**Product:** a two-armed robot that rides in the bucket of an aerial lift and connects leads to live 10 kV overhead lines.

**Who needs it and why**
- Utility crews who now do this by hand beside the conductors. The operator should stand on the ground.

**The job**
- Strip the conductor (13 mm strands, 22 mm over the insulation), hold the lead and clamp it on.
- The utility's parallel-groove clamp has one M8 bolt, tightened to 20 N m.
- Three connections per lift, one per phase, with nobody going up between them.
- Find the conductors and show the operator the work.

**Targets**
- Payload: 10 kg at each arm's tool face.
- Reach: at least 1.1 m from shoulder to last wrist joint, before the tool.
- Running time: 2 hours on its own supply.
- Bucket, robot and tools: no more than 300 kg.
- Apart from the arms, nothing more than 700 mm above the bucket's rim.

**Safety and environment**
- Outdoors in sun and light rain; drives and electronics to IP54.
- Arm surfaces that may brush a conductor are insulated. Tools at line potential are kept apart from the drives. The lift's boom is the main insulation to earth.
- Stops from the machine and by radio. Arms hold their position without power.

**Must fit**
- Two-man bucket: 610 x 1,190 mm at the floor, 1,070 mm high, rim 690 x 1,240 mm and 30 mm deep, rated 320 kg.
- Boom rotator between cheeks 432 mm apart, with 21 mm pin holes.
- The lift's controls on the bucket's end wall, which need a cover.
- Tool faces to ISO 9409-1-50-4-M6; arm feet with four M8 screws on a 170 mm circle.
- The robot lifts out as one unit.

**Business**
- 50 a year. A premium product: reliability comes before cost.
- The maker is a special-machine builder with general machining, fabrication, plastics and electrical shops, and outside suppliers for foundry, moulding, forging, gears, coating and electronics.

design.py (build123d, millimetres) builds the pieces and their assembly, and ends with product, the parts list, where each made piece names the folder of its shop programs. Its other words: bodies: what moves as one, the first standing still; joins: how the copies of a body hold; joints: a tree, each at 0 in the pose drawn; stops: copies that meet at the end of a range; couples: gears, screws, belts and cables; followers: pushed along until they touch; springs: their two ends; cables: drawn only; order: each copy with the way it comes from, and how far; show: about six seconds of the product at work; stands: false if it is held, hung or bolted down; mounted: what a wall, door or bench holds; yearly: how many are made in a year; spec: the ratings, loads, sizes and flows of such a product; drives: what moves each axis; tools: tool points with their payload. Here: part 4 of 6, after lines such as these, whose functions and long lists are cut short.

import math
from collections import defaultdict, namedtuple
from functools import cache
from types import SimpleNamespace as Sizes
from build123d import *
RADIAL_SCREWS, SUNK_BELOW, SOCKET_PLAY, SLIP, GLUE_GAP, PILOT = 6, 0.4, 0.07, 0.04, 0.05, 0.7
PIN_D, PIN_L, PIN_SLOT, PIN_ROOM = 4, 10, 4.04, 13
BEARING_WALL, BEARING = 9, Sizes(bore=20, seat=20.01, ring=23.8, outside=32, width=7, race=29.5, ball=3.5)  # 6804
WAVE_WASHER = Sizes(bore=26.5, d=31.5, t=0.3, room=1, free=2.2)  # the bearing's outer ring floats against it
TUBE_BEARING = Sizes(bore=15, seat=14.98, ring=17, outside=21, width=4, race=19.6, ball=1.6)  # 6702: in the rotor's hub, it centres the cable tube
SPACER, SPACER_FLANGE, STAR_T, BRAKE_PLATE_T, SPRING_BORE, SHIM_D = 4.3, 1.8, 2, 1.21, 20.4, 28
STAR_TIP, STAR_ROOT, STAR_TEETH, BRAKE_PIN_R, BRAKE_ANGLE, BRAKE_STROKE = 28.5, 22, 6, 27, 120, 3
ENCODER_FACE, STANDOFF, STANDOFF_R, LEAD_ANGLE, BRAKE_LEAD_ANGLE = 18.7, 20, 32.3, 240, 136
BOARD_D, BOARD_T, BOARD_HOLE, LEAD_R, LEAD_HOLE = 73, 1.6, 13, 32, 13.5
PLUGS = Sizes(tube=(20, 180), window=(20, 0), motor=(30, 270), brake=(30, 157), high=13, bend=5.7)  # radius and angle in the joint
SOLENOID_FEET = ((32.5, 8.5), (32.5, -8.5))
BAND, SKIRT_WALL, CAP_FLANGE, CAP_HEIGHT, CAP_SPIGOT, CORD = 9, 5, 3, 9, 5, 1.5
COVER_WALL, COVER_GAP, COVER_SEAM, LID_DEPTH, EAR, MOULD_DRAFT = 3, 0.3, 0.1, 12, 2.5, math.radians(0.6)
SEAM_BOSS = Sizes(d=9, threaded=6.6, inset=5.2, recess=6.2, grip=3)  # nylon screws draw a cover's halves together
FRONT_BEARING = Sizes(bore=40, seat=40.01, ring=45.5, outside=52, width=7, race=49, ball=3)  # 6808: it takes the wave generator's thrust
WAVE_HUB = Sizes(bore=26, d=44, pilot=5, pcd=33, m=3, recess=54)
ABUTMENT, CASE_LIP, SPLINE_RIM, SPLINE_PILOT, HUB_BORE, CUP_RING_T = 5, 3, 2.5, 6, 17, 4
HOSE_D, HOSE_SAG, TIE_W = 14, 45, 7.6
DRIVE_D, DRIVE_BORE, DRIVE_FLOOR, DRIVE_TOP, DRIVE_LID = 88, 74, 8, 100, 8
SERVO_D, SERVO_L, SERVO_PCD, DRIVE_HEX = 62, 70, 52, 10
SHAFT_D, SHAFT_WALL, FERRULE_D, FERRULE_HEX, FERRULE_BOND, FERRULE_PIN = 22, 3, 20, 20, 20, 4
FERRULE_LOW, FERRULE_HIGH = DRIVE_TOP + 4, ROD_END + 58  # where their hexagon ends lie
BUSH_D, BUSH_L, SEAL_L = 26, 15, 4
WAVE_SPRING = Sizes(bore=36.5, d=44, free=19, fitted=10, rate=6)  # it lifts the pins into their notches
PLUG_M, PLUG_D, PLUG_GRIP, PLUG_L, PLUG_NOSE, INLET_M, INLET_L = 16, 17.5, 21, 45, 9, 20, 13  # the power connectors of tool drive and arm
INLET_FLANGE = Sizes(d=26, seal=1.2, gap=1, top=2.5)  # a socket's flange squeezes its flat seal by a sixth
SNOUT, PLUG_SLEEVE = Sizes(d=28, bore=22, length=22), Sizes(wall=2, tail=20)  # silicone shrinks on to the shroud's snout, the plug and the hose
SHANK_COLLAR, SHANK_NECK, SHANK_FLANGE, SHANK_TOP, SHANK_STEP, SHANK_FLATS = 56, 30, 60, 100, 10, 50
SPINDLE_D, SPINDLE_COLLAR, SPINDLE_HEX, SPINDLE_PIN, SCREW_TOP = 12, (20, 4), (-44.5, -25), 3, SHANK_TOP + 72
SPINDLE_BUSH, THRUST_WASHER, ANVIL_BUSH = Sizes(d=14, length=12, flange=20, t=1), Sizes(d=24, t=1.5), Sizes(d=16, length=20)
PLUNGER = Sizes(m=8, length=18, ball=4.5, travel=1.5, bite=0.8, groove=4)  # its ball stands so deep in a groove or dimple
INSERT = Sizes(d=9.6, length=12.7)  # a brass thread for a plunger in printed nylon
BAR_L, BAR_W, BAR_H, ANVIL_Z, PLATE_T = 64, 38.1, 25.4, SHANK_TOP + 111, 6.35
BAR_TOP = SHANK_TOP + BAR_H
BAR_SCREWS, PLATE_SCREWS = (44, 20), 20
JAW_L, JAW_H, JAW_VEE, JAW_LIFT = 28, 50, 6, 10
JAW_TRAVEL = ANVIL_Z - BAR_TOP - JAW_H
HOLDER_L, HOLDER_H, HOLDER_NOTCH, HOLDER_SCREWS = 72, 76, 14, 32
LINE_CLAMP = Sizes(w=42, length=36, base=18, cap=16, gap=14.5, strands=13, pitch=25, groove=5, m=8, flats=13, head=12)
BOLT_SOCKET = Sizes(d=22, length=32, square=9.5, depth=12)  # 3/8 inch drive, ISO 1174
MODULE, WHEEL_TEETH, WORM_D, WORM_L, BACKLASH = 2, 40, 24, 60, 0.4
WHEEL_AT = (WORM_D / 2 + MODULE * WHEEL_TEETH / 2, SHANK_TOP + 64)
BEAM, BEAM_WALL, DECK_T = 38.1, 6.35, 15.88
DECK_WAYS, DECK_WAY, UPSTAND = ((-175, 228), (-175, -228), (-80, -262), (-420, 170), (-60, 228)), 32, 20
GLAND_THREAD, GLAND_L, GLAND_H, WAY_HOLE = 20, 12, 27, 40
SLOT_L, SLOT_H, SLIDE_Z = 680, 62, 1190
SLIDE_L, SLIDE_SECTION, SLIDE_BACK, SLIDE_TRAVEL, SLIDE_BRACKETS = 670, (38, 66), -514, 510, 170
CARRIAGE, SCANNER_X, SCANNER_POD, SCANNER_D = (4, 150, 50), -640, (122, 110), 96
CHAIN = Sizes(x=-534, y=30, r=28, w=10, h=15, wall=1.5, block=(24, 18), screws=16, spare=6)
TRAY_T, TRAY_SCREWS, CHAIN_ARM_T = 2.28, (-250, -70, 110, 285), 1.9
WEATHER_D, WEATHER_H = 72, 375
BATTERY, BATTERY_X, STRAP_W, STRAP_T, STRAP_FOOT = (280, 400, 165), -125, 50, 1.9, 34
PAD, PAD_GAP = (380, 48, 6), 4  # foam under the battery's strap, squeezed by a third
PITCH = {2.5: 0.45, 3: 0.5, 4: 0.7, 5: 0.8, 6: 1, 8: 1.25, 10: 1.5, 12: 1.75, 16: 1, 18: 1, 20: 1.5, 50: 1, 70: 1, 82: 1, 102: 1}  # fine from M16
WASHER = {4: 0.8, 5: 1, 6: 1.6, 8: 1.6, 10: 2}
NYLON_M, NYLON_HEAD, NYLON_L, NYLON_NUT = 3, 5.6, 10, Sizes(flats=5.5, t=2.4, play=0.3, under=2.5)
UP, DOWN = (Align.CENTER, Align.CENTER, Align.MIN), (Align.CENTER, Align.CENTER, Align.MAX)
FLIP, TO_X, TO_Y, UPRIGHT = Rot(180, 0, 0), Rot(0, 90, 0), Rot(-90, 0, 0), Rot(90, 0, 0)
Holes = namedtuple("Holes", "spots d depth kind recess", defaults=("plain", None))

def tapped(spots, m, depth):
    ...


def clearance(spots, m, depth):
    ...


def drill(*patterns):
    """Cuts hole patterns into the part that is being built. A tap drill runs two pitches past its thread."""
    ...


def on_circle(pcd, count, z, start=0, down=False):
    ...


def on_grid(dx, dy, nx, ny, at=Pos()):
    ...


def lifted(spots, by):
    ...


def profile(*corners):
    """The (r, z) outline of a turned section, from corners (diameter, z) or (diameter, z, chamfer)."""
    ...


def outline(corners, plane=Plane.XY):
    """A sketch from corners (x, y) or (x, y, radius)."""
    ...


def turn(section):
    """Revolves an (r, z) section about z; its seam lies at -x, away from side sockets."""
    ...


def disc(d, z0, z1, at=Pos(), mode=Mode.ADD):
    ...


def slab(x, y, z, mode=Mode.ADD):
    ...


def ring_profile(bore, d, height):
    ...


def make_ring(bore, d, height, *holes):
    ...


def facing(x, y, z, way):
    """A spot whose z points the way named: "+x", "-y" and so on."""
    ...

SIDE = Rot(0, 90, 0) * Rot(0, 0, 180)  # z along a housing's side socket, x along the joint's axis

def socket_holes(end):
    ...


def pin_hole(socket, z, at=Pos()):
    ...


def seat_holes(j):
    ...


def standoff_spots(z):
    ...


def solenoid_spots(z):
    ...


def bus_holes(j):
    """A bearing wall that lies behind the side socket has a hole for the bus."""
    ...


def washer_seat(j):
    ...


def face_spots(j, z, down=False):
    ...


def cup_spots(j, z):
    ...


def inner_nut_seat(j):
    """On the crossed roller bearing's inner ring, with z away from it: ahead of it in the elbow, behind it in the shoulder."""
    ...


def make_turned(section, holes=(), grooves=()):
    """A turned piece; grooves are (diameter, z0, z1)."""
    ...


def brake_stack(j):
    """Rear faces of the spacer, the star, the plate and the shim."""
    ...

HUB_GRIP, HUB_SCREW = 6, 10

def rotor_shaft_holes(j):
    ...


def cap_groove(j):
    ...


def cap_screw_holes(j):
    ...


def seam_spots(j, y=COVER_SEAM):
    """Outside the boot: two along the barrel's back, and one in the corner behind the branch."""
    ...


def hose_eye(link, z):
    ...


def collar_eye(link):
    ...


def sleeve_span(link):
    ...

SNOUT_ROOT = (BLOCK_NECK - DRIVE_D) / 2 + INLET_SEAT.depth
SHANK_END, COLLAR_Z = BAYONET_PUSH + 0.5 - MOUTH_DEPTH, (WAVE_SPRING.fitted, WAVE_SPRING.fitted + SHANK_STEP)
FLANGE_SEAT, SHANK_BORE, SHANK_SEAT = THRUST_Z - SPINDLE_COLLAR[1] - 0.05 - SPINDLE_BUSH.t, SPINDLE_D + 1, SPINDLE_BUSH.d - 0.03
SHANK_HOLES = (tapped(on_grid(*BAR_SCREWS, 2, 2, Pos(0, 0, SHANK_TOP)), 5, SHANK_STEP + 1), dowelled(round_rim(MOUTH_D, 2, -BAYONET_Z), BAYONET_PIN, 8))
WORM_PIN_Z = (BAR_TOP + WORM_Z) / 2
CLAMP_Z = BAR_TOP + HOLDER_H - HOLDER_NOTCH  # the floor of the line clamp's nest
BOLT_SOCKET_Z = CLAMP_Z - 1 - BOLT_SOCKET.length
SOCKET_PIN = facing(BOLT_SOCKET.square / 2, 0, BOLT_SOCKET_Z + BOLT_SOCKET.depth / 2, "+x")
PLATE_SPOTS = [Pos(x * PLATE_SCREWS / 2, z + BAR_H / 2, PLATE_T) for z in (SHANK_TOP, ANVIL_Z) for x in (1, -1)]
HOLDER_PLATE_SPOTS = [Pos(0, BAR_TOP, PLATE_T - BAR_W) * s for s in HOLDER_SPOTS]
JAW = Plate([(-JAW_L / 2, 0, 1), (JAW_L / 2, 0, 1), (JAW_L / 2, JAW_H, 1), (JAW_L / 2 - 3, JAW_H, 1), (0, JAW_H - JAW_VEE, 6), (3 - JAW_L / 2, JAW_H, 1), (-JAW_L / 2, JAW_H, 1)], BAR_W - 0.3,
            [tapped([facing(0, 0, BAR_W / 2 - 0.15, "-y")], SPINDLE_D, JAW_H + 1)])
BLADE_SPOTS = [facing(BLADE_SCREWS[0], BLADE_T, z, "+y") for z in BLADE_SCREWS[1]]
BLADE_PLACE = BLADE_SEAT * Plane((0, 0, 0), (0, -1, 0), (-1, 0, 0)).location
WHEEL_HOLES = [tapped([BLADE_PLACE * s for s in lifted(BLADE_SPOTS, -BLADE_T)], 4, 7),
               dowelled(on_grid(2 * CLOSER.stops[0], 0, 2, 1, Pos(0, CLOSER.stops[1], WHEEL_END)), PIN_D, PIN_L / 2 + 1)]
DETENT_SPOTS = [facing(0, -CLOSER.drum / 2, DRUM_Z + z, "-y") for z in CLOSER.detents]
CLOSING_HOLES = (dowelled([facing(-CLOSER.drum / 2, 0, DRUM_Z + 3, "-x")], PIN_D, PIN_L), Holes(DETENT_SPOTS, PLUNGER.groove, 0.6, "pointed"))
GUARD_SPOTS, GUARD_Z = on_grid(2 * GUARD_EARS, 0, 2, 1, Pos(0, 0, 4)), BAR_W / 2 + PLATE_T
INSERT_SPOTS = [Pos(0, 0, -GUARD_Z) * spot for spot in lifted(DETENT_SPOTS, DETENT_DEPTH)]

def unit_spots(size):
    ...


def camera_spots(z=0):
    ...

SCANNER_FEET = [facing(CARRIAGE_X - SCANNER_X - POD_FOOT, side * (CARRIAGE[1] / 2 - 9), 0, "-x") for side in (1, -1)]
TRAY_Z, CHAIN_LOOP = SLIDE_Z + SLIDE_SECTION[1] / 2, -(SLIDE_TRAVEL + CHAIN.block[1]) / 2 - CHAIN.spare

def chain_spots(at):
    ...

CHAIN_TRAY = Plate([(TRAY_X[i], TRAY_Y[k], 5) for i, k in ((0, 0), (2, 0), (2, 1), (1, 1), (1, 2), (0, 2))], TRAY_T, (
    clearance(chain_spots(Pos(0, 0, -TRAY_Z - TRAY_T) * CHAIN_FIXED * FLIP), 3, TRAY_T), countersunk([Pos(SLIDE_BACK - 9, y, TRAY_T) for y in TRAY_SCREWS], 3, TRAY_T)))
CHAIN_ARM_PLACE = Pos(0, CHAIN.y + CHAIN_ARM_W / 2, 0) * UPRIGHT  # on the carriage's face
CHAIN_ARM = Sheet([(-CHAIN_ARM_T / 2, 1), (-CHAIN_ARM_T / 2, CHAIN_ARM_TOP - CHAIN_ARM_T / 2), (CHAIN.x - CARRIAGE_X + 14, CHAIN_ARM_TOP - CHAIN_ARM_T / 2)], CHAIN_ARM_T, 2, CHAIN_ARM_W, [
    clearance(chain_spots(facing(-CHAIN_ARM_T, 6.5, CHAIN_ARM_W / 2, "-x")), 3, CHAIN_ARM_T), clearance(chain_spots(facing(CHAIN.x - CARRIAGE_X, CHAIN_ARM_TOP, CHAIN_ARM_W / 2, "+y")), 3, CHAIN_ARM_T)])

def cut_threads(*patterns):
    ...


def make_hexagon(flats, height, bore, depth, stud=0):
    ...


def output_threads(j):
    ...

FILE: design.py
def input_threads(j):
    return tapped(on_circle(j.gear.nose_pcd, 6, j.input - j.seat, down=True), j.gear.nose_m, 4.5)


def make_reducer_output(j):
    g = j.gear
    with BuildPart() as output:
        turn(profile((g.shaft + 0.9, 2.3), (g.face, 2.3), (g.face, g.proud, 0.3), (g.shaft + 0.9, g.proud)))
        cut_threads(output_threads(j))
    return output.part


def make_reducer_input(j):
    g, low = j.gear, j.input - j.seat
    with BuildPart() as shaft:
        turn(profile((g.bore, low), (g.nose, low), (g.nose, -g.depth - 0.4), (g.shaft, -g.depth - 0.4), (g.shaft, g.proud + 1, 0.5), (g.bore, g.proud + 1)))
        cut_threads(input_threads(j))
    return shaft.part


def make_circular_spline(j):
    """A component set's three parts stand in their joint's frame. The fine teeth are smooth faces"""
    c = j.cup
    return make_turned(profile((c.teeth, j.seat), (c.d, j.seat, 1), (c.d, j.spline, 1), (c.teeth, j.spline)), [clearance(lifted(seat_holes(j).spots, c.width), j.gear.m, c.width)])


CUP_WALL, TOOTH_GAP = 1.5, 0.3


def make_flexspline(j):
    c, floor, top = j.cup, j.boss - 1, j.boss - j.cup.boss_t
    d = c.teeth - 2 * TOOTH_GAP
    bore = d - 2 * CUP_WALL
    return make_turned(profile((bore, j.seat), (d, j.seat), (d, floor, 3), (c.boss, floor), (c.boss, j.boss), (c.bore, j.boss), (c.bore, top), (c.boss, top), (c.boss, floor - 1), (bore, floor - 1, 2.2)),
                       [clearance(cup_spots(j, top), c.m, c.boss_t)])


def make_wave_generator(j):
    hub, d, web, rear, front = WAVE_HUB, j.cup.teeth - 2 * CUP_WALL - 4 * TOOTH_GAP, j.wave + HUB_GRIP, j.seat + 0.3, j.spline
    return make_turned(profile((hub.bore, j.wave, 0.3), (hub.d, j.wave), (hub.d, rear), (d, rear, 0.5), (d, front, 1), (hub.recess, front), (hub.recess, web), (hub.bore, web)),
                       [clearance(lifted(rotor_shaft_holes(j)[0].spots, HUB_GRIP), hub.m, HUB_GRIP)])


def make_roller_ring(b, outer):
    """The row of crossed rollers is one ridge on the inner ring"""
    d, edge, high, middle = b.outside if outer else b.bore, b.pitch + (0.5 if outer else -0.5), b.roller / math.sqrt(2), b.width / 2
    return make_turned(profile((d, 0, 0.6), (edge, 0), (edge, middle - high), (edge + 2 * high, middle), (edge, middle + high), (edge, b.width), (d, b.width, 0.6)))


def make_stator(j):
    m = j.motor
    with BuildPart() as stack:
        add(make_ring(m.gap, m.d, m.stack))
        with Locations((0, 0, m.stack / 2)), PolarLocations(m.gap / 2, m.slots):
            Box(2.4, 1.2, m.stack, mode=Mode.SUBTRACT)
    return stack.part


def make_windings(j):
    m = j.motor
    with BuildPart() as windings:
        for z, way in ((0, -1), (m.stack, 1)):
            turn(profile((m.gap + 2.6, z), (m.d - 2 * m.rim, z), (m.d - 2 * m.rim, z + way * j.coil, 1.5), (m.gap + 2.6, z + way * j.coil, 1.5)))
    return windings.part


def make_motor_rotor(j):
    return make_ring(j.motor.bore, j.motor.gap - 1.2, j.motor.stack + 4)


def make_bearing_ring(b, d):
    """The ring that reaches the diameter d. Balls and cage are one band on the inner ring"""
    low, high = (b.width - b.ball) / 2, (b.width + b.ball) / 2
    return make_turned(profile((d, 0), (b.ring, 0), (b.ring, low), (b.race, low), (b.race, high), (b.ring, high), (b.ring, b.width), (d, b.width)))


def make_wave_washer():
    """Bowed, and drawn 0.2 into the ring that it presses."""
    w = WAVE_WASHER
    with BuildPart() as washer:
        with BuildSketch(Plane.XZ):
            with BuildLine():
                ThreePointArc((-w.d / 2, w.t / 2), (0, w.room + 0.2 - w.t / 2), (w.d / 2, w.t / 2))
            trace(line_width=w.t)
        extrude(amount=w.d, both=True)
        add(make_ring(w.bore, w.d - 0.1, w.free), mode=Mode.INTERSECT)
    return washer.part


def make_brake_solenoid():
    """z points away from the housing's wall."""
    with BuildPart() as solenoid:
        slab((STAR_TIP + 1, 35), (-11.5, 11.5), (0, 3))
        slab((STAR_TIP + 1, 35), (-4.5, 4.5), (0, 16))
        disc(9, 7, 18.5, Pos(BRAKE_PIN_R, 0))
        disc(3.05, 7, 15, Pos(BRAKE_PIN_R, 0), Mode.SUBTRACT)
        drill(clearance([Pos(x, y, 3) for x, y in SOLENOID_FEET], 3, 3))
    return solenoid.part


def make_brake_pin():
    """Drawn with current on, clear of the star; without, the solenoid's spring drops it between two teeth."""
    with BuildPart() as pin:
        disc(3, SPACER + STAR_T - 1.5, 15, Pos(BRAKE_PIN_R, 0))
    return pin.part


def make_disc_spring(j):
    """At its working height, standing on its bore's edge."""
    d, t, height = j.spring.d, j.spring.t, j.spring_height
    under = [(SPRING_BORE, 0), (SPRING_BORE + 1.6, 0), (d - 1.6, height - t), (d, height - t)]
    return make_turned(profile(*under, *[(across, z + t) for across, z in under[::-1]]))


def make_brake_shim(j):
    return make_ring(BEARING.bore + 0.1, SHIM_D, j.shim)


def make_o_ring(j):
    """Unsqueezed, on the floor of its groove."""
    d, z0, z1 = cap_groove(j)
    with BuildPart() as ring:
        with Locations((0, 0, (z0 + z1) / 2)):
            Torus((d + CORD) / 2, CORD / 2)
    return ring.part


def make_power_socket():
    """Socket, seal, plug and sleeve stand about the socket's seat."""
    f = INLET_FLANGE
    return make_turned(profile((0, -INLET_L), (INLET_M, -INLET_L, 0.7), (INLET_M, f.gap), (f.d, f.gap), (f.d, f.top), (PLUG_M, f.top), (PLUG_M, -PLUG_NOSE), (0, -PLUG_NOSE)))


def make_power_plug():
    top = INLET_FLANGE.top
    return make_turned(profile((0, top - PLUG_NOSE), (PLUG_M, top - PLUG_NOSE, 0.5), (PLUG_M, top), (PLUG_D, top), (PLUG_D, 12), (PLUG_GRIP, 12), (PLUG_GRIP, PLUG_L, 2), (0, PLUG_L)))


def make_plug_sleeve():
    mouth = SNOUT_ROOT + SNOUT.length
    inside = [(SNOUT.d, SNOUT_ROOT), (SNOUT.d, mouth), (PLUG_GRIP, mouth + 7), (PLUG_GRIP, PLUG_L - 2), (HOSE_D - 1, PLUG_L + 6), (HOSE_D - 1, PLUG_L + PLUG_SLEEVE.tail)]
    return make_turned(profile(*inside, *[(d + 2 * PLUG_SLEEVE.wall, z) for d, z in inside[::-1]]))


def make_shaft_seal():
    return make_turned(profile((FERRULE_D + 1, 0), (BUSH_D, 0, 0.4), (BUSH_D, SEAL_L), (BUSH_D - 2, SEAL_L), (BUSH_D - 2, 1), (FERRULE_D + 2.4, 1), (FERRULE_D + 1.6, 3), (FERRULE_D - 0.4, 2)))


def make_flanged_bush():
    b = SPINDLE_BUSH
    return make_turned(profile((SPINDLE_D + SLIP, b.t - b.length), (b.d, b.t - b.length, 0.3), (b.d, 0), (b.flange, 0), (b.flange, b.t), (SPINDLE_D + SLIP, b.t)))


def make_plunger():
    """Body and ball stand about the body's nose, with z toward its key socket."""
    p = PLUNGER
    with BuildPart() as body:
        turn(profile((p.ball + 0.06, 0), (p.m, 0, 0.6), (p.m, p.length, 0.6), (0, p.length), (0, p.ball), (p.ball + 0.06, p.ball)))
        with BuildSketch(Plane.XY.offset(p.length)):
            RegularPolygon(2, 6, major_radius=False)
        extrude(amount=-3, mode=Mode.SUBTRACT)
    return body.part


def make_plunger_ball():
    with BuildPart() as ball:
        with Locations((0, 0, PLUNGER.ball / 2 - PLUNGER.travel)):
            Sphere(PLUNGER.ball / 2)
    return ball.part


CLAMP_CAP_Z = LINE_CLAMP.base + LINE_CLAMP.gap
CLAMP_TOP, CLAMP_GUIDES = CLAMP_CAP_Z + LINE_CLAMP.cap, ((0, LINE_CLAMP.length / 2 - 3), (0, 3 - LINE_CLAMP.length / 2))


def clamp_jaw(corners, face, way):
    """A length of section with two grooves in its face; corners are those of its +x half."""
    c = LINE_CLAMP
    with BuildPart() as jaw:
        extrude(outline([*corners, *[(-x, *rest) for x, *rest in corners[::-1]]], Plane.XZ), c.length / 2, both=True)
        for side in (1, -1):
            disc(c.strands, -c.length, c.length, facing(side * c.pitch / 2, 0, face + way * (c.strands / 2 - c.groove), "+y"), Mode.SUBTRACT)
    return jaw.part


def make_clamp_base():
    """The line clamp's three parts stand about the underside of its base."""
    c, notch = LINE_CLAMP, ((HOLDER_NOTCH - PLUNGER.groove) / 2, (HOLDER_NOTCH + PLUNGER.groove) / 2)
    with BuildPart() as base:
        add(clamp_jaw([(c.w / 2 - 6, 0), (c.w / 2, notch[0]), (c.w / 2 - 1, notch[0]), (c.w / 2 - 1, notch[1]), (c.w / 2, notch[1]), (c.w / 2, c.base)], c.base, 1))
        with BuildSketch(Plane.XY.offset(c.base)), Locations(*CLAMP_GUIDES):
            Rectangle(8, 6)
        extrude(amount=CLAMP_TOP - c.base)
        disc(c.m + 0.3, 0, c.base, mode=Mode.SUBTRACT)
        disc(c.m + 3.3, 3, c.base, mode=Mode.SUBTRACT)
    return base.part


def make_clamp_cap():
    c = LINE_CLAMP
    with BuildPart() as cap:
        add(clamp_jaw([(c.w / 2, CLAMP_CAP_Z), (c.w / 2, CLAMP_CAP_Z + 7), (7, CLAMP_TOP)], CLAMP_CAP_Z, -1))
        with BuildSketch(), Locations(*CLAMP_GUIDES):
            Rectangle(8.3, 6.3)
        extrude(amount=CLAMP_TOP, mode=Mode.SUBTRACT)
        disc(c.m, 0, CLAMP_TOP, mode=Mode.SUBTRACT)
    return cap.part


def make_clamp_bolt():
    """A ring keeps it in the base, and its upset tip keeps the cap on."""
    c = LINE_CLAMP
    with BuildPart() as bolt:
        turn(profile((0, -1), (c.m, -1), (c.m, 3.1), (c.m + 3, 3.1), (c.m + 3, 4), (c.m, 4), (c.m, CLAMP_TOP), (c.m + 2, CLAMP_TOP), (c.m + 2, CLAMP_TOP + 2, 1), (0, CLAMP_TOP + 2)))
        with BuildSketch(Plane.XY.offset(-0.05)):
            RegularPolygon(c.flats / 2, 6, major_radius=False)
        extrude(amount=-c.head)
    return bolt.part


def make_bolt_socket():
    s = BOLT_SOCKET
    with BuildPart() as socket:
        turn(profile((0, 0), (s.d, 0, 0.5), (s.d, s.length, 1), (0, s.length)))
        Box(s.square + 0.06, s.square + 0.06, s.depth, align=UP, mode=Mode.SUBTRACT)
        with BuildSketch(Plane.XY.offset(s.length)):
            RegularPolygon(LINE_CLAMP.flats / 2 + 0.05, 6, major_radius=False)
        extrude(amount=-LINE_CLAMP.head, mode=Mode.SUBTRACT)
        drill(Holes([facing(s.d / 2, 0, s.depth / 2, "+x")], SPINDLE_PIN + 0.05, s.d + 1))
    return socket.part


def make_way_grommet(t):
    """About the outer face of a sheet t thick."""
    return make_turned(profile((32, -t - 3), (WAY_HOLE - 1, -t - 3), (WAY_HOLE + 2.5, -t - 0.5), (WAY_HOLE + 2.5, -t), (WAY_HOLE, -t), (WAY_HOLE, 0), (48, 0), (48, 2.2, 1), (32, 2.2, 1)))


def make_deck_grommet():
    """Its upstand keeps water on the deck out of the case below."""
    d, t = DECK_WAY, DECK_T
    return make_turned(profile((d - 6, -t - 3), (d - 1, -t - 3), (d + 2.5, -t - 0.5), (d + 2.5, -t), (d, -t), (d, 0), (d + 8, 0), (d + 8, 3), (d - 1, 5), (d - 1, UPSTAND, 1), (d - 6, UPSTAND, 1)))


def make_hose_gland():
    """Body, seal and dome nut, drawn tight."""
    with BuildPart() as gland:
        add(make_hexagon(25, 17, 10, 17))
        turn(profile((0, -GLAND_L), (GLAND_THREAD, -GLAND_L, 0.7), (GLAND_THREAD, 1), (24, 1), (24, GLAND_H, 4), (0, GLAND_H)))
        disc(HOSE_D - 1, -GLAND_L, GLAND_H, mode=Mode.SUBTRACT)
    return gland.part


SERVO_THREADS = tapped(on_circle(SERVO_PCD, 4, DRIVE_TOP, 45), 4, 10)


def make_tool_servo():
    with BuildPart() as servo:
        turn(profile((0, DRIVE_TOP - SERVO_L), (SERVO_D, DRIVE_TOP - SERVO_L, 3), (SERVO_D, DRIVE_TOP, 0.5), (20.6, DRIVE_TOP), (20.6, DRIVE_TOP - 8), (0, DRIVE_TOP - 8)))
        cut_threads(SERVO_THREADS)
    return servo.part


def make_servo_output():
    with BuildPart() as output:
        disc(20, DRIVE_TOP - 7.7, FERRULE_LOW)
        with BuildSketch(Plane.XY.offset(FERRULE_LOW)):
            RegularPolygon(DRIVE_HEX / 2 - 0.03, 6, major_radius=False)
        extrude(amount=FERRULE_HEX - 3)
    return output.part


def make_wave_spring(spring, height, turns=6, strip=0.45):
    """Its waved turns are drawn as flat rings on a thin core"""
    pitch = (height - strip) / turns
    return make_turned(ring_profile(spring.bore, spring.d, height), grooves=[(spring.bore + 1, k * pitch + strip, (k + 1) * pitch) for k in range(turns)])


def unit_threads(size):
    return tapped(unit_spots(size), 5, 12)


def make_unit(size):
    """A boxed unit with cooling fins and a socket on its top."""
    length, width, height = size
    with BuildPart() as unit:
        Box(*size, align=UP)
        fillet(unit.edges().filter_by(Axis.Z), 4)
        with Locations((15, 0, height)), GridLocations(1, 14, 1, int(width / 14) - 1):
            Box(length - 50, 7, 10, mode=Mode.SUBTRACT)
        disc(22, height, height + 12, Pos(17 - length / 2, 0))
        cut_threads(unit_threads(size))
    return unit.part


def make_battery():
    with BuildPart() as battery:
        Box(*BATTERY[:2], BATTERY[2] + 8, align=UP)
        fillet(battery.edges().filter_by(Axis.Z), 10)
        with Locations((0, 0, BATTERY[2])):
            Box(STRAP_W + 0.4, BATTERY[1], 8, align=UP, mode=Mode.SUBTRACT)  # the strap's channel
        disc(30, 0, 14, facing(BATTERY[0] / 2 - 35, -BATTERY[1] / 2, BATTERY[2] - 50, "-y"))
    return battery.part


def make_battery_pad():
    with BuildPart() as pad:
        Box(PAD[1], PAD[0], PAD[2], align=DOWN)
    return pad.part


CAMERA_THREADS = tapped(camera_spots(), 4, 9)


def make_domed(d, height, dome, rise):
    """A camera, scanner or aerial: a round body under a dome, screwed from below."""
    with BuildPart() as unit:
        with BuildSketch(Plane.XZ):
            with BuildLine():
                arc = TangentArc((0, height + rise), (dome / 2, height), tangent=(1, 0))
                Polyline(arc @ 1, (d / 2 - 1, height), (d / 2, height - 1), (d / 2, 0), (0, 0), arc @ 0)
            make_face()
        revolve(axis=Axis.Z)
        cut_threads(CAMERA_THREADS)
    return unit.part


WEATHER_THREADS = tapped(on_grid(0, 36, 1, 2, FLIP), 5, 12)


def make_weather_sensor():
    louvres = [c for z in range(WEATHER_H - 150, WEATHER_H - 30, 22) for c in ((44, z), (WEATHER_D, z), (WEATHER_D - 8, z + 12), (44, z + 14))]
    with BuildPart() as sensor:
        turn(profile((0, 0), (50, 0), (50, 16), (30, 22), (30, WEATHER_H - 185), (44, WEATHER_H - 170), *louvres, (44, WEATHER_H - 20), (WEATHER_D - 6, WEATHER_H - 20), (WEATHER_D - 6, WEATHER_H, 10), (0, WEATHER_H)))
        cut_threads(WEATHER_THREADS)
    return sensor.part


SLIDE_THREADS = tapped([facing(0, y + dy, 0, "+x") for y in (SLIDE_BRACKETS, -SLIDE_BRACKETS) for dy in (15, -15)], 5, 10)
CARRIAGE_THREADS = tapped([facing(0, s.position.Y, 0, "-x") for s in SCANNER_FEET], 5, 11)
TRAY_THREADS = tapped([Pos(-SLIDE_BACK, 0, TRAY_Z - SLIDE_Z - TRAY_T) * s for s in CHAIN_TRAY.holes[1].spots], 3, 8)
CHAIN_ARM_THREADS = tapped([CHAIN_ARM_PLACE * s for s in lifted(CHAIN_ARM.holes[0].spots, -CHAIN_ARM_T)], 3, 8)
CHAIN_THREADS = tapped(chain_spots(Pos(0, 0, CHAIN.h)), 3, CHAIN.h)
CARRIAGE_SHOE = 14


def make_slide_body():
    """About the middle of its back; the carriage's shoe runs in a closed groove, and the servo stands behind."""
    depth, height = SLIDE_SECTION
    with BuildPart() as body:
        slab((-depth, 0), (-SLIDE_L / 2, SLIDE_L / 2), (-height / 2, height / 2))
        slab((-depth, CARRIAGE_SHOE + 0.2 - depth), [side * (SLIDE_TRAVEL + CARRIAGE[1]) / 2 for side in (1, -1)], (-10.1, 10.1), Mode.SUBTRACT)
        slab((0, 95), (-28, 28), (-28, 28))
        cut_threads(SLIDE_THREADS, TRAY_THREADS)
    return body.part


def make_slide_carriage():
    thick, length, height = CARRIAGE
    with BuildPart() as carriage:
        slab((0, thick - 0.2), (-length / 2, length / 2), (-height / 2, height / 2))
        slab((0, thick + CARRIAGE_SHOE), (-length / 2, length / 2), (-10, 10))
        cut_threads(CARRIAGE_THREADS, CHAIN_ARM_THREADS)
    return carriage.part

def make_chain_end():
    with BuildPart() as end:
        Box(*CHAIN.block, CHAIN.h, align=UP)
        with Locations((0, 0, CHAIN.h / 2)):
            Box(CHAIN.w - 2 * CHAIN.wall, CHAIN.block[1], CHAIN.h - 2 * CHAIN.wall, mode=Mode.SUBTRACT)
        cut_threads(CHAIN_THREADS)
    return end.part


def make_cable_chain():
    """About its fixed end. Its links are drawn as one duct"""
    with BuildPart() as chain:
        for inset, mode in ((0, Mode.ADD), (CHAIN.wall, Mode.SUBTRACT)):
            with BuildSketch(Plane.XY.offset(inset)):
                with BuildLine():
                    back = Line((0, -CHAIN.block[1] / 2), (0, CHAIN_LOOP))
                    bend = JernArc(back @ 1, back % 1, CHAIN.r, -180)
                    Line(bend @ 1, bend @ 1 + Vector(0, CHAIN.spare))
                trace(line_width=CHAIN.w - 2 * inset)
            extrude(amount=CHAIN.h - 2 * inset, dir=(0, 0, 1), mode=mode)
        add(make_chain_end())
    return chain.part


PANEL_THREAD = tapped([Pos()], 22, 13)


def make_panel_part(head, rise):
    return make_turned(profile((0, -13), (22, -13), (22, 0), (29.5, 0), (29.5, 11, 1), (16, 11), (16, 20), (head, 20, 1), (head, rise, min(head / 5, 6)), (0, rise)))


def make_isolator_handle():
    with BuildPart() as handle:
        add(make_panel_part(30, 28))
        with BuildSketch(Plane.XY.offset(20)):
            SlotOverall(48, 10)
        extrude(amount=20)
    return handle.part


def make_contact_block(size):
    """Fixing ring with the contacts behind it."""
    return make_turned(profile((22, 0), (29, 0), (29, -12), (size.d, -12), (size.d, -size.length, 2), (0, -size.length), (0, -12), (22, -12)))


# ================================================================ Assembly: every copy is placed as it is fitted
PLACES, BODIES, FASTENERS = defaultdict(list), defaultdict(list, frame=[]), {}
JOINS, AXES, COUPLES, FOLLOWERS, SPRINGS, DRIVES, STOPS, TOOL_POINTS, CABLES = ([] for _ in range(9))


def xyz(vector):
    return [round(c, 6) for c in vector]


def fastener(standard, m, length):
    name = {"ISO4762": "Cap screw", "ISO7380": "Button screw", "ISO10642": "Sunk screw", "nylon": "Nylon screw"}[standard] + f" M{m}x{length}"
    FASTENERS[name] = standard, m, length
    return name


def cap(m, length):
    return fastener("ISO4762", m, length)


def sunk(m, length):
    return fastener("ISO10642", m, length)


def button(m, length):
    return fastener("ISO7380", m, length)


NYLON = fastener("nylon", NYLON_M, NYLON_L)


class Bench:
    """A sub-assembly and its steps. Places and ways are given in its own frame; a way is "+x", "-z" and so on, or a spot."""

    def __init__(self, name, frame=Pos(), body="frame"):
        self.name, self.frame, self.body, self.steps = name, frame, body, []

    def place(self, piece, at=Pos(), body=None):
        PLACES[piece].append(self.frame * at)
        BODIES[body or self.body].append(f"{piece}-{len(PLACES[piece])}")
        return BODIES[body or self.body][-1]

    def way(self, way):
        return xyz((self.frame * (facing(0, 0, 0, way) if isinstance(way, str) else way)).z_axis.direction)

    def step(self, copies, way=None, travel=120, **more):
        self.steps.append({"put": copies, **({"from": self.way(way), "travel": travel} if way else {}), **more})
        return copies

    def put(self, piece, at=Pos(), way=None, travel=120, body=None, **more):
        return self.step([self.place(piece, at, body)], way, travel, **more)[0]

    def put_all(self, piece, places, way=None, travel=120, body=None):
        return self.step([self.place(piece, at, body) for at in places], way, travel)

    def screw(self, piece, spots, at=Pos(), body=None, deep=2):
        """Each screw bears on its spot; those that point the same way go in together."""
        rows = defaultdict(list)
        for spot in spots:
            rows[tuple(round(c, 3) for c in self.way(at * spot))].append(at * spot)
        for row in rows.values():
            self.put_all(piece, row, row[0], FASTENERS[piece][2] + deep, body)

    def screw_on_washers(self, piece, spots, at=Pos(), body=None):
        m = FASTENERS[piece][1]
        for spot in spots:
            self.put(f"Washer M{m}", at * spot, at * spot, 5, body)
        self.screw(piece, lifted(spots, WASHER[m]), at, body)

    def mount(self, other, way=None, travel=120, **more):
        self.steps.append({"group": other.name, "steps": other.steps})
        self.step(["@" + other.name], way, travel, **more)


def add_axis(name, kind, on, moves, at, span=None, **more):
    AXES.append({"name": name, "type": kind, "on": on, "moves": moves, "at": xyz(at.position), "axis": xyz(at.z_axis.direction), **({"range": span} if span else {}), **more})


def add_cable(d, finish, *points):
    """Points are (body, spot); the cable runs along each spot's z."""
    CABLES.append({"d": d, "finish": finish, "through": [[body, xyz(at.position), xyz(at.z_axis.direction)] for body, at in points]})


def add_cores(cores, *points):
    """Three loose cores (diameter, colour) side by side, which twist round each other as a joint turns."""
    for k, (d, colour) in enumerate(cores):
        add_cable(d, f"{colour} rubber", *[(body, at * Rot(0, 0, 120 * k) * Pos(0.58 * cores[0][0], 0)) for body, at in points])


def run(body, frame, *points):
    return [(body, frame * facing(*point)) for point in points]


def press_pins(bench, holes, into, at=Pos(), body=None, deep=PIN_L + 0.1):
    pins = [bench.put(f"Dowel pin {PIN_D}x{PIN_L}", at * spot * Pos(0, 0, -deep), at * spot, deep + 1, body) for spot in holes.spots]
    JOINS.extend([pin, into, "press"] for pin in pins)
    return pins


def close_joint(bench, j, frame, body, boot):
    """Once the side socket is screwed up and the board's plugs are in: the cap, and the boot over all, which is returned."""
    rear = frame * Pos(0, 0, -j.back)
    sealed = Bench(f"{body} cap {len(PLACES[f'Joint cap {j.shell}']) + 1} of size {j.shell}", rear, body)
    sealed.put(f"Joint cap {j.shell}")
    sealed.put(f"O-ring {j.shell}", way="+z", travel=8)
    bench.mount(sealed, rear * FLIP, 20)
    bench.screw(cap(2.5, 8), cap_screw_holes(j).spots, rear, body)
    return bench.put(boot, frame, body=body, in_place="opened")


def fit_wave_generator(drive, j, shaft, housing):
    """Bearing, shield and wave generator on the rotor shaft's neck; returns the last two."""
    at = Pos(0, 0, j.wave - FRONT_BEARING.width)
    outer, inner = drive.step([drive.place("Front bearing outer ring", at, housing), drive.place("Front bearing inner ring", at)], "+z", 20)
    shield = drive.put(f"{j.name} motor shield", way="+z", travel=20, body=housing)
    wave = drive.put(f"{j.name} wave generator", way="+z", travel=20)
    drive.screw(cap(WAVE_HUB.m, HUB_SCREW), lifted(rotor_shaft_holes(j)[0].spots, HUB_GRIP))
    JOINS.extend([[inner, shaft, "press"], [outer, shield, "glue"]])
    return shield, wave


def fit_gear_case(joint, j, turned, output):
    """The circular spline, and over it the gear case with bearing, hub and flexspline; returns the last two."""
    gear, at, top = Bench(f"{joint.name} gear case", joint.frame, joint.body), Pos(0, 0, j.rollers.z), j.boss - j.cup.boss_t - CUP_RING_T
    case = gear.put(f"{j.name} gear case")
    gear.step([gear.place(f"{j.name} bearing outer ring", at), gear.place(f"{j.name} bearing inner ring", at, output)], "-z", 70)
    outer = gear.put(f"{j.name} outer nut", at * FLIP, "-z", 60)
    hub = gear.put(j.hub, turned, inner_nut_seat(j) * FLIP, 80, output)
    inner = gear.put(f"{j.name} inner nut", inner_nut_seat(j), inner_nut_seat(j), 50, output)
    cup = gear.put(f"{j.name} flexspline", turned, "-z", 50, output)
    gear.put(f"{j.name} cup ring", turned * Pos(0, 0, top), "-z", 50, output)
    gear.screw(cap(j.cup.m, j.cup.screw), cup_spots(j, top), turned, output)
    joint.put(f"{j.name} circular spline", way="+z", travel=70)
    joint.mount(gear, "+z", 70)
    JOINS.extend([[outer, case, "glue"], [inner, hub, "glue"]])
    return hub, cup


def build_joint(name, j, frame, turned, housing, output, output_piece, output_at=Pos()):
    """One joint, from the bare housing to its board; turned is its output's frame within the housing's."""
    rotor, size, seat, gear = f"{name} rotor", j.size, Pos(0, 0, j.seat), j.gear
    drive = Bench(f"{name} gear", frame, rotor)
    hub, steady = Bench(f"{name} hub", frame, rotor), Pos(0, 0, j.input - TUBE_BEARING.width)
    shaft = hub.put(f"Rotor shaft {size}")
    outer, _ = hub.step([hub.place("Tube bearing outer ring", steady), hub.place("Tube bearing inner ring", steady, output)], "+z", 12)
    if j.cup:
        drive.mount(hub)
        shield, wave = fit_wave_generator(drive, j, shaft, housing)
    else:
        _, driven, wave = drive.step([drive.place(f"Reducer housing {size}", seat, housing), drive.place(f"Reducer output {size}", turned * seat, output), drive.place(f"Wave generator {size}", seat)])
        drive.mount(hub, "-z", 20)
        drive.screw(cap(gear.nose_m, HUB_SCREW), on_circle(gear.nose_pcd, 6, j.input - HUB_GRIP, down=True))
    magnets = drive.put(f"Motor rotor {size}", Pos(0, 0, j.stack - 2), "-z", 75)
    bearing = Pos(0, 0, j.wall - BEARING.width)
    _, inner = drive.step([drive.place("Bearing outer ring", bearing, housing), drive.place("Bearing inner ring", bearing)], "-z", 30)

    joint, depth = Bench(name, frame, housing), j.front - j.rear
    case = joint.put(f"Housing {size}")
    press_pins(joint, pin_hole(j.socket, j.floor, SIDE), case)
    joint.put("Wave washer", Pos(0, 0, washer_seat(j)), "+z", depth + 5)
    stator, _ = joint.step([joint.place(f"{part} {size}", Pos(0, 0, j.stack)) for part in ("Stator", "Windings")], "+z", depth)
    joint.mount(drive, "+z", depth + 20)
    if j.cup:
        JOINS.append([shield, case, "glue"])
        flange, driven = fit_gear_case(joint, j, turned, output)
    joint.screw(cap(gear.m, gear.screw), lifted(seat_holes(j).spots, j.grip))
    spacer_at, star_at, plate_at, shim_at = (Pos(0, 0, z) for z in brake_stack(j))
    joint.put("Brake spacer", spacer_at, "-z", 75, rotor)
    star = joint.put("Brake star", star_at * Rot(0, 0, 180 / STAR_TEETH), "-z", 75, f"{name} star")
    plate = joint.put("Brake plate", plate_at, "-z", 75, rotor)
    for k in reversed(range(j.springs)):
        joint.put(f"Disc spring {j.shell}", shim_at * Pos(0, 0, j.shim + k * j.spring.t), "-z", 75, rotor)
    joint.put(f"Brake shim {j.shell}", shim_at, "-z", 75, rotor)
    nut = joint.put("Brake nut", Pos(0, 0, j.rear) * FLIP, "-z", 75, rotor)
    add_axis(f"{name} star", "hinge", rotor, f"{name} star", frame * Pos(0, 0, j.rear), holds_by=[plate, star])  # it slips if the pin drops in at speed
    track = joint.put("Motor encoder ring", Pos(0, 0, j.rear - ENCODER_FACE), "-z", 70, rotor)
    brake = Rot(0, 0, BRAKE_ANGLE) * Pos(0, 0, j.rear) * FLIP
    solenoid = joint.step([joint.place("Brake solenoid", brake), joint.place("Brake pin", brake, f"{name} brake")], "-z", 75)
    add_axis(f"{name} brake", "slide", housing, f"{name} brake", frame * brake * Pos(BRAKE_PIN_R, 0, 10) * FLIP, [0, BRAKE_STROKE], holds_by=solenoid)
    joint.screw(cap(3, 10), lifted(solenoid_spots(j.rear), 3))
    if output_piece:
        flange = joint.put(output_piece, turned * output_at, "+z", 60, output)
        joint.screw(cap(gear.face_m, gear.face_screw), face_spots(j, j.out + j.web), turned, output)
    tube = joint.put(f"Cable tube {size}", turned, "+z", 240, output)
    ring = joint.put("Output encoder ring", turned * Pos(0, 0, j.rear - ENCODER_FACE), "-z", 60, output)
    joint.put_all("Standoff", standoff_spots(j.rear), "-z", 80)
    joint.put("Drive board", Pos(0, 0, j.rear - STANDOFF) * FLIP, "-z", 55)
    joint.screw(cap(3, 6), standoff_spots(j.rear - STANDOFF - BOARD_T))

    JOINS.extend([[magnets, shaft, "glue"], [stator, case, "glue"], [inner, shaft, "press"], [outer, shaft, "press"], [nut, shaft, "glue"],
                  [track, nut, "glue"], [tube, flange, "glue"], [ring, tube, "glue"]])
    COUPLES.append({"follows": rotor, "drive": name, "ratio": -j.ratio, "between": [wave, driven], "unit": True})
    DRIVES.append({"joint": name, "by": [stator, magnets], "rated": j.rated, "peak": j.peak, "speed": j.speed, "brake": True})
    joint.flange = flange
    wire_joint(j, frame, housing)
    return joint


def from_plug(j, name, r, angle):
    """Spots of a lead that rises from its plug, arches over, and passes the board at that radius and angle."""
    top = j.rear - STANDOFF - BOARD_T - PLUGS.high
    start, end = (Vector(radius, 0, top).rotate(Axis.Z, turned) for radius, turned in (getattr(PLUGS, name), (r, angle)))
    across = (end - start).normalized()
    side, rise = across.cross(Vector(0, 0, 1)), Vector(0, 0, -PLUGS.bend)
    crown = [start + across * PLUGS.bend, end - across * PLUGS.bend] if (end - start).length > 3 * PLUGS.bend else [(start + end) / 2]
    way = [(start, rise), *((at + rise, across) for at in crown), (end, -rise), (end + Vector(0, 0, PLUGS.high + BOARD_T), -rise)]
    return [Plane(at, side, heading).location for at, heading in way]


def wire_joint(j, frame, body):
    """Motor and brake leads to the joint's own board."""
    add_cores([(j.lead, colour) for colour in ("red", "white", "black")], *[(body, frame * at) for at in from_plug(j, "motor", LEAD_R, LEAD_ANGLE)],
              *run(body, frame * Rot(0, 0, LEAD_ANGLE), (j.lead_r, 0, j.rear, "+z"), (j.lead_r, 0, j.stack - j.coil, "+z")))
    add_cable(1.2, "red rubber", *[(body, frame * at) for at in from_plug(j, "brake", BOARD_D / 2 - 2.2, BRAKE_LEAD_ANGLE)],
              *run(body, frame * Rot(0, 0, BRAKE_ANGLE), (LEAD_R, 4.5, j.rear - 12, "-y")))


def by_tube(j, frame, housing, output):
    """From a board out through the hollow shaft."""
    return [*[(housing, frame * at) for at in from_plug(j, "tube", 0, 0)], *run(output, frame, (0, 0, j.out + j.web, "+z"))]


def by_window(j, frame, housing):
    """From a board out through the window and the side socket."""
    wall = [(*hole.spots[0].position, "+z") for hole in bus_holes(j)]
    groove = (j.motor.d / 2 + 6.5, 0, j.stack - 2 if wall else j.rear + 2, "+z")
    return [*[(housing, frame * at) for at in from_plug(j, "window", LEAD_R, 0)], *run(housing, frame, *wall, groove, (j.floor + 7, 0, 0, "+x"))]


def backward(points):
    return [(body, at * FLIP) for body, at in points[::-1]]


def pin_socket(bench, end, frame, body):
    bench.screw(sunk(end.socket.m, end.socket.screw), lifted(socket_holes(end).spots, -SUNK_BELOW), frame, body)


def cover_joint(bench, j, frame, body, boot):
    bench.put(f"Cover lid {j.shell}", frame * Pos(0, 0, -j.back), frame * FLIP, 35, body)
    for hand, side in (("left", 1), ("right", -1)):
        moves = [((frame * to).position - frame.position) * 0.3 * j.cover.d for to in (Pos(0, side, 0), Pos(-1, side, -1))]
        JOINS.append([bench.put(f"Cover {hand} {j.shell}", frame, body=body, path=[xyz(move) for move in moves]), boot, "clamp"])
    bench.screw(NYLON, seam_spots(j, SEAM_BOSS.grip), frame, body, deep=0.3 * j.cover.d)


def build_link(bench, name, link, j, frame, body, roll, boot):
    """Tube, boot, collars and sleeve, from the socket of the housing in frame; returns the boot, and the spots that the hose passes."""
    (near, _), (far, _), along = *link.ends, frame * SIDE * Rot(0, 0, roll)
    collars = (along * Pos(0, 0, near.cover.reach + COVER_GAP), along * Pos(0, 0, link.length - far.cover.reach - COVER_GAP) * Rot(0, 180, 0))
    tube = bench.put(f"{name} tube", frame * SIDE * Pos(0, 0, near.floor), along, 30, body)
    pin_socket(bench, near, frame, body)
    boot = close_joint(bench, j, frame, body, boot)
    JOINS.append([bench.put(f"{name} lower collar", collars[0], along, link.length, body), tube, "glue"])
    sleeve = bench.put(f"{name} sleeve", along * Pos(0, 0, sleeve_span(link)[0]), along, link.length, body)
    JOINS.append([bench.put(f"{name} upper collar", collars[1], along, 110, body), tube, "glue"])
    JOINS.append([bench.put(f"{name} hose tie", along * Pos(0, 0, link.tie), body=body, in_place="tied"), sleeve, "tie"])
    eye, tie = collars[link.eye] * collar_eye(link), along * hose_eye(link, link.tie)
    return boot, [(body, at) for at in ((tie, eye * FLIP) if link.eye else (eye, tie))]


def pin_shank(bench, shank, at=Pos()):
    for spot in (at * s for s in SHANK_HOLES[1].spots):
        JOINS.append([bench.put("Dowel pin 6x14", spot * Pos(0, 0, -SHANK_HOLES[1].depth), spot, 15), shank, "press"])


def set_plunger(bench, spot, travel, ball_body=None):
    """spot lies on the face that the ball bears on; returns body and ball."""
    at = spot * Pos(0, 0, PLUNGER.travel - PLUNGER.bite)
    return bench.step([bench.place("Plunger", at), bench.place("Plunger ball", at, ball_body)], at, travel)


def start_tool(name, frame, body, spindle, spindle_body):
    tool, racked = Bench(name, frame, body), body == "frame"
    tool.shank = tool.put("Tool shank")
    for piece, z, way in (("Spindle bush", SHANK_END, "-z"), ("Flanged bush", FLANGE_SEAT, "+z")):
        JOINS.append([tool.put(piece, Pos(0, 0, z), way, 25), tool.shank, "press"])
    if racked:
        tool.put("Racked tool spring", Pos(0, 0, COLLAR_Z[0] - WAVE_SPRING.free), "-z", 40)
        pin_shank(tool, tool.shank)
    else:
        tool.put("Coupled tool spring", way="-z", travel=40)
    tool.spindle = tool.put(spindle, way="+z", travel=150, body=spindle_body)
    tool.put("Thrust washer", Pos(0, 0, SHANK_TOP - THRUST_WASHER.t), "+z", 140)
    tool.base = tool.put("Tool block", Pos(0, 0, SHANK_TOP + BAR_H / 2), "+z", 140)
    tool.screw(sunk(5, 35), on_grid(*BAR_SCREWS, 2, 2, Pos(0, 0, BAR_TOP)))
    return tool


def screw_plates(tool, plate, *screws):
    """Both side plates; screws are (length, spots)."""
    for y, way, outside in ((-BAR_W / 2, "-y", Pos()), (BAR_W / 2 + PLATE_T, "+y", Pos(0, 0, -PLATE_T) * FLIP)):
        tool.put(plate, Pos(0, y, 0) * UPRIGHT, way, 30)
        for length, spots in screws:
            tool.screw(cap(5, length), [spot * outside for spot in spots], Pos(0, y, 0) * UPRIGHT)


def close_tool(tool, plate):
    """The anvil, between two side plates."""
    tool.anvil = tool.put("Tool block", Pos(0, 0, ANVIL_Z + BAR_H / 2), "+z", 40)
    screw_plates(tool, plate, (14, PLATE_SPOTS))


JAW_FEED, CLAMP_FEED = -PITCH[SPINDLE_D] / 360, -PITCH[LINE_CLAMP.m] / 360  # mm a degree
CLAMP_TURNS = [0, round(-LINE_CLAMP.gap / CLAMP_FEED)]
CLAMP_TIGHT = round((LINE_CLAMP.strands - 2 * LINE_CLAMP.groove - LINE_CLAMP.gap) / CLAMP_FEED)  # where the cap meets the strands


def build_connector(frame, body, shaft):
    """The socket tightens the line clamp's bolt to 20 N m; the nest takes the reaction, and its plungers let the clamp go at a pull of about 120 N."""
    tool, holder, seat = start_tool("connector", frame, body, "Socket spindle", shaft), Pos(0, BAR_W / 2, BAR_TOP) * UPRIGHT, Pos(0, 0, CLAMP_Z)
    tool.put("Bolt socket", Pos(0, 0, BOLT_SOCKET_Z), "+z", 20, shaft)
    JOINS.append([tool.put("Dowel pin 3x20", SOCKET_PIN * Pos(0, 0, -10 - BOLT_SOCKET.square / 2), "+x", 25, shaft), tool.spindle, "press"])
    tool.put("Clamp holder", holder, "+z", HOLDER_H)
    screw_plates(tool, "Connector plate", (14, PLATE_SPOTS[:2]), (20, HOLDER_PLATE_SPOTS))
    base, jaw, bolt = tool.step([tool.place("Line clamp base", seat), tool.place("Line clamp cap", seat, "line clamp"), tool.place("Line clamp bolt", seat, shaft)], "+z", 120)
    for side, way in ((1, "+x"), (-1, "-x")):
        set_plunger(tool, facing(side * LINE_CLAMP.w / 2, 0, CLAMP_Z + HOLDER_NOTCH / 2, way), 20)
    add_axis("line clamp", "slide", body, "line clamp", frame * seat * Pos(0, 0, CLAMP_CAP_Z), [-LINE_CLAMP.gap, 0])
    COUPLES.append({"follows": "line clamp", "drive": shaft, "ratio": CLAMP_FEED, "between": [jaw, bolt]})
    STOPS.extend([{"joint": "line clamp", "at": -LINE_CLAMP.gap, "between": [jaw, base]}, {"joint": "line clamp", "at": 0, "between": [jaw, bolt]}])
    return tool


def build_jaw_tool(name, frame, body, shaft, plate):
    """The gripper: the screw drives a bronze jaw against the anvil."""
    tool, jaw_body = start_tool(name, frame, body, "Jaw screw", shaft), f"{name} jaw"
    jaw = tool.put("Jaw", Pos(0, JAW.t / 2, BAR_TOP + JAW_LIFT) * UPRIGHT, "+z", 50, jaw_body)
    close_tool(tool, plate)
    add_axis(jaw_body, "slide", body, jaw_body, frame * Pos(0, 0, BAR_TOP + JAW_LIFT), [-JAW_LIFT, JAW_TRAVEL - JAW_LIFT])
    COUPLES.append({"follows": jaw_body, "drive": shaft, "ratio": JAW_FEED, "between": [jaw, tool.spindle]})
    STOPS.extend([{"joint": jaw_body, "at": -JAW_LIFT, "between": [jaw, tool.base]}, {"joint": jaw_body, "at": JAW_TRAVEL - JAW_LIFT, "between": [jaw, tool.anvil]}])
    return tool


SCREW_TURNS = [round((JAW_TRAVEL - JAW_LIFT) / JAW_FEED), round(-JAW_LIFT / JAW_FEED)]


def build_stripper(frame):
    tool, hub = start_tool("stripper", frame, "frame", "Worm spindle", "stripper worm"), UPRIGHT * Pos(*WHEEL_AT)
    worm = tool.put("Worm", way="+z", body="stripper worm")
    JOINS.append([tool.put("Dowel pin 3x18", facing(-9, 0, WORM_PIN_Z, "+x"), "+x", 25, "stripper worm"), worm, "press"])
    cutter = Bench("stripper cutter", frame * hub, "stripper wheel")
    wheel = cutter.put("Stripper wheel")
    stops = press_pins(cutter, WHEEL_HOLES[1], wheel, deep=PIN_L / 2)
    tool.mount(cutter, "+x", 30)
    close_tool(tool, "Stripper plate")
    JOINS.append([tool.put("Anvil bush", Pos(0, 0, ANVIL_Z), "+z", 40), tool.anvil, "press"])
    sleeve = tool.put("Closing sleeve", hub, hub, 50, "stripper sleeve")
    (dog,) = press_pins(tool, CLOSING_HOLES[0], sleeve, hub, "stripper sleeve", PIN_L / 2)
    tool.put("Blade", hub * BLADE_PLACE, "+y", 20, "stripper wheel")
    tool.screw_on_washers(button(4, 8), BLADE_SPOTS, hub * BLADE_PLACE, "stripper wheel")
    for piece, face in (("Chip box", hub * Rot(0, 180, 0)), ("Wheel guard", hub)):
        guard = tool.put(piece, face * Pos(0, 0, GUARD_Z), face, 35)
        tool.screw(cap(4, 10), GUARD_SPOTS, face * Pos(0, 0, GUARD_Z))
    for spot in (hub * Pos(0, 0, GUARD_Z) * s for s in lifted(INSERT_SPOTS, -INSERT.length)):
        JOINS.append([tool.put("Threaded insert", spot, spot, 35), guard, "press"])
    for detent, spot in zip(("stripper detent 1", "stripper detent 2"), DETENT_SPOTS):
        _, ball = set_plunger(tool, hub * spot, 40, detent)
        add_axis(detent, "slide", "frame", detent, frame * hub * spot, [0, PLUNGER.travel])
        FOLLOWERS.append({"joint": detent, "between": [ball, sleeve], "toward": -1})
    add_axis("stripper worm", "hinge", "frame", "stripper worm", frame * Pos(0, 0, WHEEL_AT[1]))
    add_axis("stripper wheel", "hinge", "frame", "stripper wheel", frame * hub)
    add_axis("stripper sleeve", "hinge", "stripper wheel", "stripper sleeve", frame * hub, [0, 180], holds_by=[ball, sleeve])
    STOPS.extend({"joint": "stripper sleeve", "at": at, "between": [dog, pin]} for at, pin in zip((0, 180), stops))
    COUPLES.append({"follows": "stripper wheel", "drive": "stripper worm", "ratio": 1 / WHEEL_TEETH, "between": [wheel, worm]})
    return tool
